**Hand-over after customer visit: stove top fan**

The customer sells wood stoves and wants a fan that stands on the stove top and pushes warm air into the room. Owners complain that the heat stays by the wall. There is no socket near most stoves, and nobody wants to change batteries, so the fan must run on the stove's heat alone. It should start and stop with the fire, with no switch.

**Volume:** 60,000 a year.

**Where it stands:** loose on a flat iron or steel top, behind the cooking area and often under a warming shelf. While it runs, it has a space 270 mm wide, 110 mm deep and 165 mm high. Air behind the stove reaches 40 °C.

**Heat:** it should be turning by the time the stove top is at 100 °C. It must survive a stove top at 350 °C for a whole evening with nobody watching.

**Handling:**
- Owners move it hot, with one gloved hand. The handle needs 25 mm of clear height for a gloved finger when in use, and must take a 20 N upward pull.
- Total mass is to be under 800 g.
- It must stay upright on a 10° slope, whichever way it faces.

**Who makes it:** a light-metal goods shop, working mainly in aluminium. Its largest press is 25 tonnes. It makes nothing electrical, so those items are bought.

## Design

## What the brief comes down to

The only power source is the temperature difference between stove and room. A thermoelectric module turns part of it into current, so the fan needs a hot side, a cold side and as little metal as possible joining them. The hard case is 350 °C: common modules stand 250 °C. The opposite case is a 100 °C stove, where too much thermal resistance leaves the motors without voltage.

The handling load is 20 N, about three times the weight of a 690 g fan.

## Design decisions

**1. Two small rotors, side by side.** The space is wide and low. Two 118 mm rotors sweep as much area as one of 118 × √2 = 167 mm, which would not fit under 165 mm. Their shafts are 124 mm apart, leaving 6 mm between the swept circles, and the pair is 242 mm wide.

**2. An A-shaped base that drops the temperature.** I estimate these resistances: 0.17 K/W from stove to foot, 1.17 through the base, 1.5 through the module and 1.2 from cold plate to air.
- A solid block would have almost no resistance. The heat would be 310 / 2.87 = 108 W and the module's hot face 40 + 108 × 2.7 = 332 °C, which destroys it.
- Two legs, 2.3 mm thick over their ribs, 54 mm long and 61 mm deep, give 0.054 / (200 × 2 × 0.0023 × 0.061) = 0.96 K/W. The platform and foot add the rest.
- The hot face then reaches 40 + (310 / 4.04) × 2.7 = 247 °C on a 350 °C stove. That is too near 250 °C.

**3. A bimetal strip that lifts the foot, rather than longer legs.** Bringing the hot face down to 225 °C with legs alone takes about 0.5 K/W more. That is 27 mm of extra leg, or 21 mm of height, and the fan would stand 171 mm high. It would also cost power on a cool stove.

The strip lies under the foot in a pocket that slopes 5°, with its tip 4.8 mm above the stove. It curls by 11.7e-6 × 43² / 1 = 0.0216 mm per kelvin. Allowing 0.56 mm for its bending under the share of the fan's weight that it lifts, it takes up the gap at a foot temperature of about 20 + 5.36 / 0.0216 = 268 °C. Above that it raises the rear edge and chokes the heat. I estimate a lift of 0.8 mm and a hot face near 225 °C on a 350 °C stove. Its screw hole is 1 mm off centre, so it cannot go in upside down.

**4. Two screws clamp the module.** M3 screws at 0.3 N m pull about 0.3 / (0.2 × 0.003) = 500 N each, which is 1,000 / 1,600 = 0.6 MPa on the 40 × 40 mm ceramic. They stand front and rear, directly over the neck where the legs meet, so their threads run more than 5 mm deep. Mica washers under the heads slow the heat that the screws carry to the cold plate, and disc springs hold the pull as the paste settles. Otherwise hot and cold metal stay 3.0 mm apart.

**5. Heat sinks that are also air ducts.** Each rotor draws room air through its own sink. The sink is a ribbed shell, 106 mm wide and 54 mm deep, around an oval core. A 75 × 61 × 4 mm cold plate feeds both sinks, each over a 13 mm wide strip of its floor.

**6. Motors inside the cores.** The fan is about 92 mm deep over blades and wiring. A motor ahead of its sink would add 19.5 mm and pass the 110 mm limit. Inside the core it hangs from a flat bracket, with air passing round it.

**7. Pressed aluminium propellers.** Six blades at 25° pitch, in 1 mm sheet, stand the heat and weigh little for a 0.3 W motor. Blanking one takes about 790 mm × 1 mm × 140 MPa = 110 kN, or 11 t, well inside the press. The blades' rear edges pass about 5 mm in front of the cold plate.

**8. A handle that slides down.** Fixed in its raised position, the bow would stand 168 mm high. Sliding in two holes of the top plate, it drops and leans, and the fan is about 150 mm high. Its two bent ends point square to each other, so that no tilt threads both out.

## Making, at 60,000 a year

| Piece | Material | Process and what it asks |
|---|---|---|
| Base | 6063-T6 | Extruded, sawn, milled, tapped; ribs run along the extrusion |
| Heat sink, 2 | 6063-T6 | Extruded, sawn, drilled, tapped; one part, turned half round, serves both sides |
| Cold plate | 6063-T6 | Sawn from flat bar, faced on the module's side, drilled |
| Top plate, brackets | 5052-H32 | Pierced and blanked; flat, with holes well in from the edges |
| Propeller, 2 | 5052-H32 | Blanked, then formed between matched dies; gentle twist at the roots |
| Hub, 2 | 6061-T4 | Turned, cross-drilled, tapped, reamed; soft enough to stake |
| Handle | 301 spring wire | Bent; the ends are closed after fitting |

The aluminium pieces are black anodised.

**Bought:** module, motors, bimetal strip, screws, washers, disc springs, PTFE-covered wire and the extruded lengths, which need a far larger press than 25 t.

## Assembly

1. Screw the strip into its pocket under the base.
2. Screw both sinks to the cold plate from below, with thermal paste between.
3. Paste the module and lay it in the platform's recess, leads to the rear. Lower the cold side onto it.
4. Add mica washers, steel washers, disc springs and clamp screws. Tighten evenly.
5. Pass the handle through the top plate and bend its ends. Screw the plate to the sinks; its slots take up 0.9 mm either way.
6. Solder leads to each motor's tags, which end up deep inside the core. Then screw each motor to its bracket and each bracket to its sink.
7. Solder the motors in parallel and sleeve the leads, behind the sinks.
8. Stake each propeller to its hub, push the hub on until the shaft bottoms, and tighten the set screw.
9. Run the fan on a hot plate.

## Check against the brief

| Target | Verdict |
|---|---|
| Runs on stove heat alone, no switch | Met by layout |
| 270 × 110 × 165 mm | Met: 242 × about 92 × about 150 mm, rotors turning and handle down |
| Under 800 g | Met: 690 g |
| Turning at 100 °C | To be tested. With 20 °C air, (80 / 4.04) × 1.5 = 30 K across the module, about 1.2 V open circuit; with 40 °C air, 22 K and 0.9 V. The motors' starting voltage isn't known yet and has to be set against what is left of this under their load |
| Survives 350 °C | To be tested. Hot face estimated at 225 °C against a 250 °C rating |
| Upright on 10° | Met: centre of mass about 6 mm ahead of the middle and 80 mm up, so atan(24 / 80) = 17° forwards, the worst way. The strip's lift takes about 1°; the fan then stands on its front edge and the strip's tip, and rocks sideways only at atan(20 / 80) = 14° |
| 25 mm for a gloved finger | Met: 29 mm under the peak, 25 mm or more over the middle 32 mm |
| 20 N pull | Met: 10 × 22 = 220 N mm in the bow, 660 MPa, against more than 1,200 MPa yield. The top plate bends with 10 MPa, and the clamp holds the base with 1,000 N |
| 25 t press | Met: the largest blanking load is about 11 t |
| 60,000 a year | Not shown. Cycle times for 120,000 sinks, hubs and propellers have to be worked out, and it must be settled who solders the leads, since the shop makes nothing electrical |

**Weak spots still open**
- The lift is small, since lifting cools the strip. It suits a 250 °C module only; a 200 °C grade would not be safe.
- The disc springs have 0.18 mm of travel, so 0.05 mm of settling costs about a quarter of the clamp force. The threads are also cut straight into hot aluminium. Both need a long heat test before release; if the pull fades, the base needs steel thread inserts and each clamp screw a second disc spring in series.
- On a 350 °C stove the cold plate itself reaches about 40 + 69 × 1.2 = 120 °C. Motor temperature must be measured. The motor's order names no temperature limit yet; it needs one that covers the reading, or the motors must be better insulated from the sinks.

design.py (build123d, millimetres) builds the pieces and their assembly, and ends with product, the parts list, where each made piece names the folder of its shop programs. Its other words: bodies: what moves as one, the first standing still; joins: how the copies of a body hold; joints: a tree, each at 0 in the pose drawn; after: joints that move first; holds_by: the pair that keeps a setting, or hand, or load; lifted: off the floor for this move; stops: copies that meet at the end of a range; cables: drawn only; order: each copy with the way it comes from, and how far; show: about six seconds of the product at work; set: formed after fitting; flexes: a piece that bends as the hinge; yearly: how many are made in a year; spec: the ratings, loads, sizes and flows of such a product; turn: leaves its place by turning.

FILE: design.py
"""Twin-rotor heat-powered stove fan."""
from math import cos, radians, sin, tan

from build123d import *


M3, M3_CLEAR, WASHER_BORE = 3, 3.4, 3.2
RIB_R, RIB_DEEP, ROOT_R = 0.6, 0.35, 1  # flutes between the cooling ribs; corners of the profiles

# Base
FOOT_W, FOOT_T, BASE_DEPTH, BASE_H, BASE_RIB_PITCH = 120, 2.5, 61, 48, 2.3
LEG_FOOT_X, LEG_TOP_X, LEG_W, APEX_Z = 37.5, 3.2, 3, 43.5
PLATFORM_W, PLATFORM_T, CHANNEL_W, CHANNEL_H = 51, 4, 17, 7
GROOVE_W, GROOVE_H = 11, 0.8

# Bimetal strip on the sloping roof of a pocket under the foot; sizes are from its screw. The sole lies flat up to about 270 C;
# hotter, the strip's tip lifts the rear edge, by 2 mm with the foot at 350 C, and the 3.2 N that it bears bend it with 60 MPa
STRIP_W, STRIP_T, STRIP_R, STRIP_TAIL, STRIP_REACH = 14, 1, 3, 4, 45
STRIP_KEY, STRIP_HOLE, STRIP_COUNTERSINK = 1, 2.4, 3.7  # the hole is off centre, so the strip can't be fitted upside down
STRIP_Y, STRIP_Z, STRIP_SLOPE, POCKET_PLAY = -24.5, 0.9, 5, 0.2
STRIP_SCREW_D, STRIP_SCREW_L, STRIP_HEAD_D, STRIP_HEAD_H, STRIP_HEAD_PROUD = 2, 4, 3.8, 1.2, 0.35  # ISO 7046 M2
STRIP_THREAD_L, STRIP_DRILL, STRIP_DRILL_L = 3.8, 1.6, 4.4  # tapped three pitches past the screw's tip
STRIP_CORNERS = [(STRIP_R - STRIP_W / 2, STRIP_R - STRIP_TAIL), (STRIP_W / 2 - STRIP_R, STRIP_R - STRIP_TAIL), (0, STRIP_REACH - STRIP_R)]
STRIP_AT = Location((0, STRIP_Y, STRIP_Z), (STRIP_SLOPE, 0, 0))

# Thermoelectric module and cold plate; two M3 screws at 0.3 N m clamp the module with 0.6 MPa
TEG_W, TEG_T, TEG_LEAD_X, TEG_LEAD_L, TEG_LEAD_D = 40, 3.5, 17, 3, 1.2  # standard 40 x 40 module
SEAT_W, SEAT_H, RELIEF_D, RELIEF_X = 40.6, 0.5, 10, 17  # recess in the platform that locates it, with relieved corners
COLD_W, COLD_T = 75, 4
CLAMP_Y, MICA_T, WASHER_D, WASHER_T = 24, 1, 9, 0.8
SPRING_D, SPRING_T, SPRING_H = 8, 0.5, 0.52  # disc spring, 0.7 high when free, keeps the clamp tight as paste and metal settle
SINK_SCREW_X, SINK_SCREW_Y = 31.5, 18  # screws from below into the sinks
COLD_Z = BASE_H + TEG_T
SINK_Z = COLD_Z + COLD_T

# Heat sink; points are (from its middle, above its floor)
SINK_X, SINK_DEPTH, SHELL_T, SINK_RIB_PITCH = 62, 54, 2.1, 1.7
SHOULDER_H, SINK_H, LOBE_R = 79.5, 93, 7
LOWER_LOBE, NOTCH = [(37.5, 0), (48.5, 14), (53, 29)], (46, 40.5)
UPPER_LOBE = [(35, SHOULDER_H), (47.5, 66), (52, 51)]
CROWN_FOOT, CROWN_CORNER = (23.5, SHOULDER_H), (20.5, 87.5)
CORE_A, CORE_B, CORE_Z, AXIS_H, PORT_X = 20.5, 27, 28, 32.5, 20.5
WEB_T, CORE_ROOT_R = 1.3, 2
SPOKE = [(PORT_X + 1, AXIS_H + 2), (31, 40), (45, 40.5)]
PORT_D, PORT_BOSS_D, PORT_GAP = 2.3, 5.8, 1.3  # screw ports for ST2.9
PAD_X, PAD_T = 24, 4  # thicker floor for the sink screws
BOSS_W, BOSS_T = 5, 3.4  # rib under the inner shoulder for the plate screws' threads
LIP_X, LIP_W, LIP_H = 22.5, 2.5, 1.2
AXIS_Z, TOP_Z = SINK_Z + AXIS_H, SINK_Z + SHOULDER_H

# Top plate, and the handle that leans in it until it is lifted
TOP_W, TOP_T, TOP_R, TOP_SCREW_X, TOP_HOLE_Y, HANDLE_HOLE = 75, 2, 1.5, 32, 22, 3.2
TOP_SLOT_L = 4.8  # slots under the screws' heads take up the lean of the two extrusions
WIRE_D, HANDLE_UP, HANDLE_DOWN, HANDLE_GABLE, HANDLE_R, HOOK_L, HOOK_R = 1.5, 9.5, 18, 15, 8, 7.3, 3
FRONT_HOOK, REAR_HOOK = (-1, 0, 0), (0, 1, 0)  # the rear hook stands square to the front one, so no tilt threads them out
HANDLE_LEAN, HANDLE_SWING, HANDLE_DROP, HANDLE_LIFT = 32, 66, 5.7, 15.7

# Motor, type 500, and its bracket
MOTOR_D, BRACKET_T, EAR_R = 32, 1.5, 4.5
MOTOR_L, MOTOR_BOSS_D, BRACKET_HOLE, SHAFT_D, SHAFT_L = 19.5, 6.4, 6.6, 2, 13
MOTOR_SCREW_D, MOTOR_SCREW_CLEAR, MOTOR_SCREW_X, MOTOR_THREAD_L = 2.5, 2.9, 8.5, 3.5  # type 500 face
TAG_Y, TAG_L = 11, 3  # solder tags

# Propeller and hub; z = 0 is the front of the disc
BLADES, TIP_R, BLADE_SPREAD, BLADE_CORNER_R, BLADE_T = 6, 59, 23, 10.5, 1
PITCH, TWIST_FROM, TWIST_L, RAKE, CAMBER_R = 25, 17, 12, 0.045, 160  # hollow toward the room: it blows forward when it turns clockwise
DISC_R, DISH_R, DISH_FOOT_R, DISH_H = 16.5, 13, 16, 1.2
HUB_D, HUB_L, HUB_CHAMFER = 16, 9, 0.6
SPIGOT_D, DISC_HOLE, STAKE_D, STAKE_H = 12, 12.1, 13.4, 0.8  # knurled, and staked behind the disc
TAIL_D, TAIL_L = 10, 11.5
BORE_D, BORE_L, BORE_MOUTH = 2.03, 7.5, 2.8  # the 2 mm shaft bottoms in the reamed bore, which sets the blades' clearance
PILOT_D, PILOT_L = 1.8, 8.2
SET_SCREW_L, SET_SCREW_Z, SET_SCREW_ANGLE = 4, -7.5, 180 / BLADES  # in a through hole, between two blades
ROTOR_Y, ROTOR_ANGLES = -44, (93, 83)

# Harness of PTFE-covered wire: bunched and fixed with silicone on the cold plate, up to a sleeved splice, then a branch to each motor
LEAD_D, SLEEVE_D, SPLICE_D = 1.6, 3.5, 6
BUNCH = [(-1, -4, 59), (-0.5, 1, 60)]
RISERS = {-1: [(4, 16, 64), (6, 25, 69)], 1: [(6, 14, 60), (8, 25, 67)]}
SPLICE = [(5.5, 30, 73), (3.5, 33, 82)]
FORKS = {-1: [(-2, 34, 88), (-12, 34, 93)], 1: [(3, 34, 90), (12, 34, 96)]}
INTO_CORE = [(40, 35, 96), (58, 26, 92), (SINK_X, 12, AXIS_Z)]  # behind each sink

UP = (Align.CENTER, Align.CENTER, Align.MIN)
DOWN = (Align.CENTER, Align.CENTER, Align.MAX)


def flutes(path, pitch):
    """Centres of the flutes along a path with the metal on its left, and their mirror images."""
    count = int(path.length / pitch)
    steps = [(i + 0.5) / count for i in range(count)]
    spots = [path @ s + (path % s).cross(Vector(0, 0, 1)) * (RIB_R - RIB_DEEP) for s in steps]
    return [(side * p.X, p.Y) for p in spots for side in (-1, 1)]


def base_section():
    under = BASE_H - PLATFORM_T
    leg = Edge.make_line((LEG_FOOT_X, FOOT_T), (LEG_TOP_X, under))
    toe = Edge.make_line((FOOT_W / 2 - ROOT_R, FOOT_T), (LEG_FOOT_X + 0.5, FOOT_T))
    with BuildSketch() as section:
        with Locations((0, FOOT_T / 2)):
            RectangleRounded(FOOT_W, FOOT_T, ROOT_R)
        with Locations((0, under)):
            Rectangle(PLATFORM_W, PLATFORM_T + SEAT_H, align=(Align.CENTER, Align.MIN))
        for inset, top, mode in ((0, under, Mode.ADD), (LEG_W, APEX_Z, Mode.SUBTRACT)):
            low, high = LEG_FOOT_X - inset, (leg @ ((top - FOOT_T) / (under - FOOT_T))).X - inset
            Polygon((-low, FOOT_T), (low, FOOT_T), (high, top), (-high, top), align=None, mode=mode)
        with Locations((0, FOOT_T)):
            Trapezoid(CHANNEL_W, CHANNEL_H - FOOT_T, 45, align=(Align.CENTER, Align.MIN))
        Rectangle(GROOVE_W, 2 * GROOVE_H, mode=Mode.SUBTRACT)
        with Locations(*flutes(leg, BASE_RIB_PITCH), *flutes(toe, BASE_RIB_PITCH)):
            Circle(RIB_R, mode=Mode.SUBTRACT)
    return section.sketch


def strip_outline(play=0):
    """A taper with round corners, wide at the root where it is bent most."""
    with BuildSketch() as outline:
        Polygon(*STRIP_CORNERS, align=None)
        offset(amount=STRIP_R + play)
    return outline.sketch


def make_base():
    with BuildPart() as base:
        extrude(Plane.XZ * base_section(), BASE_DEPTH / 2, both=True)
        with BuildSketch(Plane.XY.offset(BASE_H)):
            Rectangle(SEAT_W, SEAT_W)
            with GridLocations(2 * RELIEF_X, 2 * RELIEF_X, 2, 2):
                Circle(RELIEF_D / 2)
        extrude(amount=SEAT_H, mode=Mode.SUBTRACT)
        with Locations((0, -CLAMP_Y, BASE_H), (0, CLAMP_Y, BASE_H)):
            Hole(M3 / 2, PLATFORM_T + 3)
        roof = STRIP_AT * Pos(0, 0, STRIP_T)
        extrude(roof * strip_outline(POCKET_PLAY), -CHANNEL_H, mode=Mode.SUBTRACT)
        with Locations(roof * Location((STRIP_KEY, 0, 0), (180, 0, 0))):
            Hole(STRIP_SCREW_D / 2, STRIP_THREAD_L)
            Hole(STRIP_DRILL / 2, STRIP_DRILL_L)
    return base.part


def make_strip():
    with BuildPart() as strip:
        extrude(strip_outline(), STRIP_T)
        with Locations(Location((STRIP_KEY, 0, 0), (180, 0, 0))):
            CounterSinkHole(STRIP_HOLE / 2, STRIP_COUNTERSINK / 2, counter_sink_angle=90)
    return strip.part


def make_cold_plate():
    with BuildPart() as plate:
        Box(COLD_W, BASE_DEPTH, COLD_T, align=UP)
        with GridLocations(2 * SINK_SCREW_X, 2 * SINK_SCREW_Y, 2, 2):
            Hole(M3_CLEAR / 2)
        with GridLocations(0, 2 * CLAMP_Y, 1, 2):
            Hole(M3_CLEAR / 2)
    return plate.part


def sink_section():
    with BuildLine() as side:
        lower = ThreePointArc(*LOWER_LOBE)
        TangentArc(LOWER_LOBE[-1], NOTCH, tangent=lower % 1)
        upper = ThreePointArc(*UPPER_LOBE)
        TangentArc(UPPER_LOBE[-1], NOTCH, tangent=upper % 1)
        Polyline(UPPER_LOBE[0], CROWN_FOOT, CROWN_CORNER)
        TangentArc((0, SINK_H), CROWN_CORNER, tangent=(1, 0))
        fillet([side.vertices().sort_by_distance(p)[0] for p in (UPPER_LOBE[0], CROWN_CORNER)], LOBE_R)
    ribbed = Wire(side.edges())
    with BuildSketch() as outline:
        with BuildLine():
            add(ribbed)
            Line((0, 0), LOWER_LOBE[0])
            mirror(about=Plane.YZ)
        make_face()
    with BuildSketch() as rooms:
        add(outline.sketch)
        offset(amount=-SHELL_T)
        with BuildSketch(mode=Mode.SUBTRACT):
            with BuildLine():
                ThreePointArc(*SPOKE)
            trace(line_width=WEB_T)
            with Locations((PAD_X, 0)):
                Trapezoid(LOWER_LOBE[1][0] - PAD_X, PAD_T, 45, align=Align.MIN)
            mirror(about=Plane.YZ)
            with Locations((0, CORE_Z)):
                Ellipse(CORE_A + WEB_T / 2, CORE_B + WEB_T / 2)
                Ellipse(CORE_A - WEB_T / 2, CORE_B - WEB_T / 2, mode=Mode.SUBTRACT)
            with Locations((-PORT_X, AXIS_H), (PORT_X, AXIS_H)):
                Circle(PORT_BOSS_D / 2)
        fillet(rooms.vertices().filter_by(lambda v: v.Y < PAD_T + 0.1 and abs(v.X) > CORE_A), ROOT_R)
        fillet(rooms.vertices().filter_by(lambda v: v.Y < PAD_T and 1 < abs(v.X) < CORE_A), CORE_ROOT_R)
    with BuildSketch() as section:
        add(outline.sketch)
        add(rooms.sketch, mode=Mode.SUBTRACT)
        with Locations((0, AXIS_H)):  # screw ports, open toward the motor
            Rectangle(2 * PORT_X, PORT_GAP, mode=Mode.SUBTRACT)
            with GridLocations(2 * PORT_X, 0, 2, 1):
                Circle(PORT_D / 2, mode=Mode.SUBTRACT)
        with GridLocations(2 * LIP_X, 0, 2, 1):
            RectangleRounded(LIP_W, 2 * LIP_H, 0.5)
        with Locations((SINK_X - TOP_SCREW_X, SHOULDER_H - BOSS_T)):
            RectangleRounded(BOSS_W, BOSS_T, ROOT_R, align=(Align.CENTER, Align.MIN))
        with Locations([(x, z) for x, z in flutes(ribbed, SINK_RIB_PITCH) if x < 0 or not 0 < z - SHOULDER_H < RIB_R]):  # plain under the top plate
            Circle(RIB_R, mode=Mode.SUBTRACT)
    return section.sketch


def make_sink():
    with BuildPart() as sink:
        extrude(Plane.XZ * sink_section(), SINK_DEPTH / 2, both=True)
        with Locations((SINK_X - TOP_SCREW_X, 0, SHOULDER_H)), GridLocations(0, 2 * TOP_HOLE_Y, 1, 2):
            Hole(M3 / 2, BOSS_T)
        with Locations((SINK_X - SINK_SCREW_X, 0, PAD_T)), GridLocations(0, 2 * SINK_SCREW_Y, 1, 2):
            Hole(M3 / 2, PAD_T)
    return sink.part


def make_top_plate():
    with BuildPart() as plate:
        with BuildSketch():
            RectangleRounded(TOP_W, SINK_DEPTH, TOP_R)
            with GridLocations(2 * TOP_SCREW_X, 2 * TOP_HOLE_Y, 2, 2):
                SlotOverall(TOP_SLOT_L, M3_CLEAR, mode=Mode.SUBTRACT)
            with GridLocations(0, 2 * TOP_HOLE_Y, 1, 2):
                Circle(HANDLE_HOLE / 2, mode=Mode.SUBTRACT)
        extrude(amount=TOP_T)
    return plate.part


def handle_bow(low):
    """The gabled bow, with straight legs down to low."""
    y, peak = TOP_HOLE_Y, HANDLE_UP + TOP_HOLE_Y * tan(radians(HANDLE_GABLE))
    with BuildLine() as bow:
        FilletPolyline((0, -y, low), (0, -y, HANDLE_UP), (0, 0, peak), (0, y, HANDLE_UP), (0, y, low), radius=HANDLE_R)
    return bow.wire()


def make_handle():
    knee = HOOK_R - HANDLE_DOWN
    with BuildPart() as handle:
        with BuildLine() as path:
            add(handle_bow(knee))
            for y, way in ((-TOP_HOLE_Y, Vector(FRONT_HOOK)), (TOP_HOLE_Y, Vector(REAR_HOOK))):
                corner = Vector(0, y, -HANDLE_DOWN)
                TangentArc((0, y, knee), corner + way * HOOK_R, tangent=(0, 0, -1))
                Line(corner + way * HOOK_R, corner + way * HOOK_L)
        with BuildSketch(Plane(path.wire() ^ 0)):
            Circle(WIRE_D / 2)
        sweep(path=path.wire())
    return handle.part


def bracket_outline():
    with BuildSketch() as outline:
        Circle(MOTOR_D / 2)
        SlotCenterToCenter(2 * PORT_X, 2 * EAR_R)
        fillet([v for v in outline.vertices() if abs(v.Y) > 1 and abs(v.X) < MOTOR_D / 2], 2)
    return outline.sketch


def make_bracket():
    with BuildPart() as bracket:
        extrude(bracket_outline(), BRACKET_T)
        Hole(BRACKET_HOLE / 2)
        with GridLocations(2 * MOTOR_SCREW_X, 0, 2, 1):
            Hole(MOTOR_SCREW_CLEAR / 2)
        with GridLocations(2 * PORT_X, 0, 2, 1):
            Hole(M3_CLEAR / 2)
    return bracket.part


def blade_outline():
    """One blade, seen along the shaft: a sector with round corners."""
    with BuildSketch() as outline:
        with BuildLine():
            tip = CenterArc((0, 0), TIP_R, -BLADE_SPREAD, 2 * BLADE_SPREAD)
            Polyline(tip @ 1, (0, 0), tip @ 0)
        make_face()
        fillet(outline.vertices().group_by(Axis.X)[-1], BLADE_CORNER_R)
    return outline.sketch


def blade_form(front=0, back=-BLADE_T, half=32, step=1.5):
    """The blade's sheet before trimming: flat at the root, twisting into its pitch and camber."""
    with BuildPart() as form:
        for reach in (i * step for i in range(int((TIP_R - TWIST_FROM) / step) + 4)):
            share = sin(radians(90 * min(reach / TWIST_L, 1))) ** 2
            sag = share * half**2 / (2 * CAMBER_R)
            station = Plane.YZ.offset(TWIST_FROM + reach) * Pos(0, share * RAKE * reach - DISH_H) * Rot(0, 0, share * PITCH)
            with BuildSketch(station):
                with BuildLine():
                    face, rear = (Spline((-half, z + sag), (0, z), (half, z + sag)) for z in (front, back))
                    Line(face @ 0, rear @ 0)
                    Line(face @ 1, rear @ 1)
                make_face()
        loft()
    return form.part


def dish_form(front=0, back=-BLADE_T, rim=TWIST_FROM + 3):
    """The dished disc before trimming."""
    with BuildPart() as form:
        with BuildSketch(Plane.XZ):
            with BuildLine():
                for z in (front, back):
                    Line((0, z), (DISH_R, z))
                    Spline((DISH_R, z), (DISH_FOOT_R, z - DISH_H), tangents=((1, 0), (1, 0)))
                    Line((DISH_FOOT_R, z - DISH_H), (rim, z - DISH_H))
                Line((0, front), (0, back))
                Line((rim, front - DISH_H), (rim, back - DISH_H))
            make_face()
        revolve(axis=Axis.Z)
        with BuildSketch():
            RegularPolygon(TWIST_FROM, BLADES, major_radius=False, rotation=180 / BLADES)
        extrude(amount=TIP_R, both=True, mode=Mode.INTERSECT)
    return form.part


def make_propeller():
    with BuildPart() as blade:
        add(blade_form())
        extrude(blade_outline(), TIP_R, both=True, mode=Mode.INTERSECT)
    with BuildPart() as propeller:
        add(dish_form())
        with BuildSketch():
            Circle(DISC_R)
            with PolarLocations(0, BLADES):
                add(blade_outline())
            Circle(DISC_HOLE / 2, mode=Mode.SUBTRACT)
        extrude(amount=TIP_R, both=True, mode=Mode.INTERSECT)
        with PolarLocations(0, BLADES):
            add(blade.part)
    return propeller.part


def make_hub(stake_d=STAKE_D, stake_h=STAKE_H):
    with BuildPart() as hub:
        Cylinder(HUB_D / 2, HUB_L, align=UP)
        chamfer(hub.edges().sort_by(Axis.Z)[-1], HUB_CHAMFER)
        Cylinder(TAIL_D / 2, TAIL_L, align=DOWN)
        Cylinder(SPIGOT_D / 2, BLADE_T, align=DOWN)
        with Locations((0, 0, -BLADE_T)):
            Cylinder(stake_d / 2, stake_h, align=DOWN)
        with Locations(Location((0, 0, -TAIL_L), (180, 0, 0))):
            CounterSinkHole(BORE_D / 2, BORE_MOUTH / 2, BORE_L, counter_sink_angle=90)
            Hole(PILOT_D / 2, PILOT_L)
        with Locations(Location((0, 0, SET_SCREW_Z), (0, 90, 0))):
            Hole(M3 / 2)
    return hub.part


def make_teg():
    with BuildPart() as teg:
        Box(TEG_W, TEG_W, TEG_T, align=UP)
        with Locations(Location((0, TEG_W / 2, TEG_T / 2), (-90, 0, 0))), GridLocations(2 * TEG_LEAD_X, 0, 2, 1):
            Cylinder(TEG_LEAD_D / 2, TEG_LEAD_L, align=UP)
    return teg.part


def make_motor():
    with BuildPart() as motor:
        Cylinder(MOTOR_D / 2, MOTOR_L, align=DOWN)
        fillet(motor.edges().sort_by(Axis.Z)[-1], 1)
        Cylinder(MOTOR_BOSS_D / 2, BRACKET_T, align=UP)
        with Locations((0, 0, BRACKET_T)):
            Hole(BORE_D / 2, MOTOR_L)
        with GridLocations(2 * MOTOR_SCREW_X, 0, 2, 1):
            Hole(MOTOR_SCREW_D / 2, MOTOR_THREAD_L)
        with Locations((0, 0, -MOTOR_L)), GridLocations(0, 2 * TAG_Y, 1, 2):
            Box(2, 0.5, TAG_L, align=DOWN)
    return motor.part


def make_shaft():
    with BuildPart() as shaft:
        with Locations((0, 0, SHAFT_L)):
            Cylinder(SHAFT_D / 2, SHAFT_L + MOTOR_L - BRACKET_T, align=DOWN)
    return shaft.part


def cross_recess(d):
    with BuildSketch() as cross:
        Rectangle(d, d / 4)
        Rectangle(d / 4, d)
    return cross.sketch


def make_screw(d, length, head_d=0, head_h=0, drive="cross"):
    with BuildPart() as screw:
        Cylinder(d / 2, length, align=DOWN)
        if head_h:
            Cylinder(head_d / 2, head_h, align=UP)
            fillet(screw.edges().sort_by(Axis.Z)[-1], head_h * (0.5 if drive == "cross" else 0.1))
        with BuildSketch(Plane.XY.offset(head_h)):
            if drive == "cross":
                add(cross_recess(d))
            else:
                RegularPolygon(drive / 2, 6, major_radius=False)
        extrude(amount=-0.6 * (head_h or length), mode=Mode.SUBTRACT)
    return screw.part


def make_strip_screw():
    with BuildPart() as screw:
        Cylinder(STRIP_SCREW_D / 2, STRIP_SCREW_L, align=DOWN)
        with Locations((0, 0, -STRIP_HEAD_H)):
            Cone(STRIP_SCREW_D / 2, STRIP_SCREW_D / 2 + STRIP_HEAD_H, STRIP_HEAD_H, align=UP)
        Cylinder(STRIP_HEAD_D / 2, STRIP_SCREW_L, align=DOWN, mode=Mode.INTERSECT)
        extrude(cross_recess(STRIP_SCREW_D), -STRIP_HEAD_H / 2, mode=Mode.SUBTRACT)
    return screw.part


def make_washer(t):
    with BuildPart() as washer:
        Cylinder(WASHER_D / 2, t, align=UP)
        Hole(WASHER_BORE / 2)
    return washer.part


def make_spring_washer():
    with BuildPart() as washer:
        with BuildSketch(Plane.XZ):
            Polygon((SPRING_D / 2, 0), (SPRING_D / 2, SPRING_T), (WASHER_BORE / 2, SPRING_H), (WASHER_BORE / 2, SPRING_H - SPRING_T), align=None)
        revolve(axis=Axis.Z)
    return washer.part


SIDES = (-1, 1)
FLIP = Rot(180, 0, 0)
MOTORS = [Location((s * SINK_X, -SINK_DEPTH / 2, AXIS_Z), (90, 0, 0)) for s in SIDES]
ROTORS = [Location((s * SINK_X, ROTOR_Y, AXIS_Z), (90, 0, a)) for s, a in zip(SIDES, ROTOR_ANGLES)]
HUBS = [at * Rot(0, 0, SET_SCREW_ANGLE) for at in ROTORS]
STRIP_ROOT = (STRIP_AT * Pos(0, STRIP_HEAD_D / 2, STRIP_T / 2)).position
HANDLE_AT = (0, 0, TOP_Z + TOP_T / 2)

if __name__ == "__main__":
    sink, bracket, propeller, hub = make_sink(), make_bracket(), make_propeller(), make_hub()
    motor, shaft = make_motor(), make_shaft()
    mica_washer, washer, spring_washer = make_washer(MICA_T), make_washer(WASHER_T), make_spring_washer()
    clamp_screw, set_screw = make_screw(M3, 16, 5.5, 3, 2.5), make_screw(M3, SET_SCREW_L, drive=1.5)
    sink_screw, plate_screw = make_screw(M3, 8, 5.6, 2.4), make_screw(M3, 5, 5.6, 2.4)
    motor_screw, bracket_screw = make_screw(MOTOR_SCREW_D, 4, 5, 2.1), make_screw(2.9, 9.5, 5.5, 2.4)
    assembly = Compound(children=[
        Location((0, 0, 0)) * make_base(),  # Base-1
        STRIP_AT * make_strip(),  # Bimetal strip-1
        STRIP_AT * Pos(STRIP_KEY, 0, -STRIP_HEAD_PROUD) * FLIP * make_strip_screw(),  # Strip screw-1
        Location((0, 0, BASE_H)) * make_teg(),  # Thermoelectric module-1
        Location((0, 0, COLD_Z)) * make_cold_plate(),  # Cold plate-1
        *[Location((0, s * CLAMP_Y, SINK_Z)) * mica_washer for s in SIDES],  # Insulating washer
        *[Location((0, s * CLAMP_Y, SINK_Z + MICA_T)) * washer for s in SIDES],  # Washer
        *[Location((0, s * CLAMP_Y, SINK_Z + MICA_T + WASHER_T)) * spring_washer for s in SIDES],  # Spring washer
        *[Location((0, s * CLAMP_Y, SINK_Z + MICA_T + WASHER_T + SPRING_H)) * clamp_screw for s in SIDES],  # Clamp screw
        *[Location((s * SINK_X, 0, SINK_Z), (0, 0, 90 + s * 90)) * sink for s in SIDES],  # Heat sink
        *[Location((s * SINK_SCREW_X, t * SINK_SCREW_Y, COLD_Z)) * FLIP * sink_screw for s in SIDES for t in SIDES],  # Sink screw
        Location((0, 0, TOP_Z)) * make_top_plate(),  # Top plate-1
        *[Location((s * TOP_SCREW_X, t * TOP_HOLE_Y, TOP_Z + TOP_T)) * plate_screw for s in SIDES for t in SIDES],  # Plate screw
        Location(HANDLE_AT, (0, HANDLE_LEAN, 0)) * make_handle(),  # Handle-1
        *[at * motor for at in MOTORS],  # Motor
        *[at * shaft for at in MOTORS],  # Motor shaft
        *[at * bracket for at in MOTORS],  # Motor bracket
        *[at * Pos(s * MOTOR_SCREW_X, 0, BRACKET_T) * motor_screw for at in MOTORS for s in SIDES],  # Motor screw
        *[at * Pos(s * PORT_X, 0, BRACKET_T) * bracket_screw for at in MOTORS for s in SIDES],  # Bracket screw
        *[at * propeller for at in ROTORS],  # Propeller
        *[at * hub for at in HUBS],  # Hub
        *[at * Location((SHAFT_D / 2 + SET_SCREW_L, 0, SET_SCREW_Z), (0, 90, 0)) * set_screw for at in HUBS],  # Set screw
    ])


def copies(name, *numbers):
    return [f"{name}-{n}" for n in numbers]


def put(names, way, travel=20):
    return {"put": names, "from": way, "travel": travel}


def cable(d, colour, route):
    before, after = route[:1] + route[:-1], route[1:] + route[-1:]
    return {"d": d, "finish": f"{colour} rubber",
            "through": [["frame", p, tuple((Vector(b) - Vector(a)).normalized())] for a, p, b in zip(before, route, after)]}


def branch(side):
    return [SPLICE[-1], *FORKS[side], *((side * x, y, z) for x, y, z in INTO_CORE)]


def lead(pole, side):
    # From one pole of the module round the back of the cold plate to a motor's tag; the motors are in parallel
    x, z, back = pole * TEG_LEAD_X, BASE_H + TEG_T / 2, BASE_DEPTH / 2
    tag = Vector(side * SINK_X, MOTOR_L + TAG_L - SINK_DEPTH / 2, AXIS_Z - pole * TAG_Y)
    start = [(x, TEG_W / 2 + TEG_LEAD_L, z), (x, back, z + SEAT_H), (x, back + 4, z + 4), (x - pole * 2, back - 2, SINK_Z + 2), (pole * 6, 5, SINK_Z + 1.5)]
    return cable(LEAD_D, "red" if pole < 0 else "black", [*start, *BUNCH, *RISERS[pole], SPLICE[0], *branch(side), tuple(tag + (0, 5, 0)), tuple(tag)])


ABOVE, BELOW, FRONT = [0, 0, 1], [0, 0, -1], [0, -1, 0]
UNDER_STRIP = [0, sin(radians(STRIP_SLOPE)), -cos(radians(STRIP_SLOPE))]
BLACK, STEEL = "black anodised aluminium", "blackened steel"  # coloured electrolytically, which bears the heat
MOTOR = "DC motor type 500, 32 x 19.5, 2 mm shaft, 2 V 0.3 W"

product = {
    "name": "Twin-rotor heat-powered stove fan",
    "yearly": 60000,
    "pieces": {
        "Base": {"folder": "base", "material": "aluminium 6063-T6", "finish": BLACK},
        "Heat sink": {"folder": "heat_sink", "material": "aluminium 6063-T6", "finish": BLACK},
        "Cold plate": {"folder": "cold_plate", "material": "aluminium 6063-T6", "finish": BLACK},
        "Top plate": {"folder": "top_plate", "material": "aluminium 5052-H32", "finish": BLACK},
        "Motor bracket": {"folder": "motor_bracket", "material": "aluminium 5052-H32", "finish": BLACK},
        "Propeller": {"folder": "propeller", "material": "aluminium 5052-H32", "finish": BLACK},
        "Hub": {"folder": "hub", "material": "aluminium 6061-T4", "finish": BLACK, "set": True},
        "Handle": {"folder": "handle", "material": "stainless spring steel 301", "finish": "stainless steel", "set": True},
        # Roll-bonded, blanked and heat-stabilised by a maker of thermostat metal; this grade bends evenly up to 380 C
        "Bimetal strip": {"bought": "thermostatic bimetal blade DIN 1715 TB1170, 49 x 14 x 1, heat-stabilised, countersunk on its passive side",
                          "material": "thermostatic bimetal", "finish": "stainless steel", "grams": 3.8},
        # Thermal paste lies on both faces of the module and under both sinks; it is left undrawn
        "Thermoelectric module": {"bought": "thermoelectric generator module 40 x 40 x 3.5, 2 V 0.6 W, to 250 C", "material": "ceramic", "finish": "white ceramic", "grams": 22},
        "Motor": {"bought": MOTOR, "material": "steel", "finish": "zinc steel", "grams": 42,
                  "threads": [{"male": False, "d": MOTOR_SCREW_D, "pitch": 0.45, "from": [s * MOTOR_SCREW_X, 0, 0], "to": [s * MOTOR_SCREW_X, 0, -MOTOR_THREAD_L]} for s in SIDES]},
        "Motor shaft": {"bought": MOTOR, "material": "steel", "finish": "steel", "grams": 1},
        "Strip screw": {"bought": "countersunk screw ISO 7046 M2x4", "material": "steel", "finish": STEEL, "grams": 0.1,
                        "threads": [{"male": True, "d": STRIP_SCREW_D, "pitch": 0.4, "from": [0, 0, -STRIP_HEAD_H], "to": [0, 0, -STRIP_SCREW_L]}]},
        "Insulating washer": {"bought": "mica washer 3.2 x 9 x 1", "material": "mica", "finish": "dark grey mica", "grams": 0.1},
        "Spring washer": {"bought": "disc spring 8 x 3.2 x 0.5", "material": "spring steel", "finish": STEEL, "grams": 0.15},
        "Washer": {"bought": "large washer ISO 7093, 3.2 x 9 x 0.8", "material": "steel", "finish": STEEL, "grams": 0.35},
        "Clamp screw": {"bought": "ISO4762 M3x16", "finish": STEEL},
        "Sink screw": {"bought": "ISO7045 M3x8", "finish": STEEL},
        "Plate screw": {"bought": "ISO7045 M3x5", "finish": STEEL},
        "Motor screw": {"bought": "ISO7045 M2.5x4", "finish": STEEL},  # with thread locker
        "Bracket screw": {"bought": "TAPPING 2.9x9.5", "finish": STEEL},
        "Set screw": {"bought": "ISO4026 M3x4", "finish": STEEL},  # with thread locker
    },
    "bodies": {
        "frame": ["Base-1"],
        "left rotor": ["Motor shaft-1", "Hub-1", "Propeller-1", "Set screw-1"],
        "right rotor": ["Motor shaft-2", "Hub-2", "Propeller-2", "Set screw-2"],
        "handle": ["Handle-1"],
        "lifter": ["Bimetal strip-1"],
    },
    "joins": [["Hub-1", "Propeller-1", "stake"], ["Hub-2", "Propeller-2", "stake"]],
    "joints": [
        {"name": "left fan", "type": "hinge", "on": "frame", "moves": "left rotor", "at": [-SINK_X, ROTOR_Y, AXIS_Z], "axis": [0, 1, 0]},
        {"name": "right fan", "type": "hinge", "on": "frame", "moves": "right rotor", "at": [SINK_X, ROTOR_Y, AXIS_Z], "axis": [0, 1, 0]},
        # The handle is loose in two holes and slides at any lean; here it slides only upright
        {"name": "handle", "type": "turn-slide", "on": "frame", "moves": "handle", "at": HANDLE_AT,
         "axis": [0, 0, 1], "about": [0, -1, 0], "after": {"handle.turn": HANDLE_LEAN},
         "range": {"slide": [-HANDLE_DROP, HANDLE_LIFT], "turn": [0, HANDLE_SWING]}, "holds_by": "hand"},
        # Heat curls the strip along its length and it tilts the whole fan
        {"name": "overheat lift", "type": "hinge", "on": "frame", "moves": "lifter", "at": tuple(STRIP_ROOT), "axis": [-1, 0, 0],
         "range": [0, 12], "flexes": "Bimetal strip-1", "holds_by": "load", "lifted": True},
    ],
    "stops": [{"joint": "handle.slide", "at": end, "between": ["Handle-1", "Top plate-1"]} for end in (-HANDLE_DROP, HANDLE_LIFT)],
    # Each pole has one lead as far as the splice, drawn here as two on one route; the thick black cables are its sleeves
    "cables": [*(lead(pole, side) for pole in SIDES for side in SIDES),
               cable(SPLICE_D, "black", BUNCH), cable(SPLICE_D, "black", SPLICE), *(cable(SLEEVE_D, "black", branch(side)) for side in SIDES)],
    # The base is no heater: its 250 C are those of the stove top under it
    "spec": {"size": [240, 85, 150], "grams": 690, "volts": 2, "watts": 0.6, "hot": {"Base-1": 250},
             "flows": [{"of": "air", "in": [s * SINK_X, SINK_DEPTH / 2 - 1, TOP_Z - 10], "out": [s * SINK_X, 1 - SINK_DEPTH / 2, TOP_Z - 10], "bore": 20} for s in SIDES],
             "loads": [{"on": "Handle-1", "newtons": 20, "way": [0, 0, 1]}]},
    "order": [
        {"put": ["Base-1"]},
        put(["Bimetal strip-1"], UNDER_STRIP),
        put(["Strip screw-1"], UNDER_STRIP),
        put(["Thermoelectric module-1"], ABOVE),
        {"group": "cold side", "steps": [
            {"put": ["Cold plate-1"]},
            put(copies("Heat sink", 1, 2), ABOVE),
            put(copies("Sink screw", 1, 2, 3, 4), BELOW)]},
        put(["@cold side"], ABOVE),
        put(copies("Insulating washer", 1, 2), ABOVE),
        put(copies("Washer", 1, 2), ABOVE),
        put(copies("Spring washer", 1, 2), ABOVE),
        put(copies("Clamp screw", 1, 2), ABOVE),
        {"group": "top", "steps": [{"put": ["Top plate-1"]}, put(["Handle-1"], [sin(radians(HANDLE_LEAN)), 0, cos(radians(HANDLE_LEAN))], 30)]},
        put(["@top"], FRONT, 60),
        put(copies("Plate screw", 1, 2, 3, 4), ABOVE),
        *[step for n, angle in enumerate(ROTOR_ANGLES, 1) for step in (
            {"group": f"motor {n}", "steps": [
                {"put": [f"Motor-{n}", f"Motor shaft-{n}"]},
                put([f"Motor bracket-{n}"], FRONT),
                put(copies("Motor screw", 2 * n - 1, 2 * n), FRONT)]},
            put([f"@motor {n}"], FRONT, 40),
            put(copies("Bracket screw", 2 * n - 1, 2 * n), FRONT),
            {"group": f"rotor {n}", "steps": [{"put": [f"Propeller-{n}"]}, put([f"Hub-{n}"], FRONT, 30)]},
            put([f"@rotor {n}"], FRONT, 30),
            put([f"Set screw-{n}"], [cos(radians(angle + SET_SCREW_ANGLE)), 0, sin(radians(angle + SET_SCREW_ANGLE))], 10))],
    ],
    "show": [{"move": {"left fan": 1440, "right fan": 1440}, "seconds": 4, "steady": True},
             {"move": {"handle.turn": HANDLE_LEAN}, "seconds": 0.8},
             {"move": {"handle.slide": HANDLE_LIFT}, "seconds": 1.2}],
}
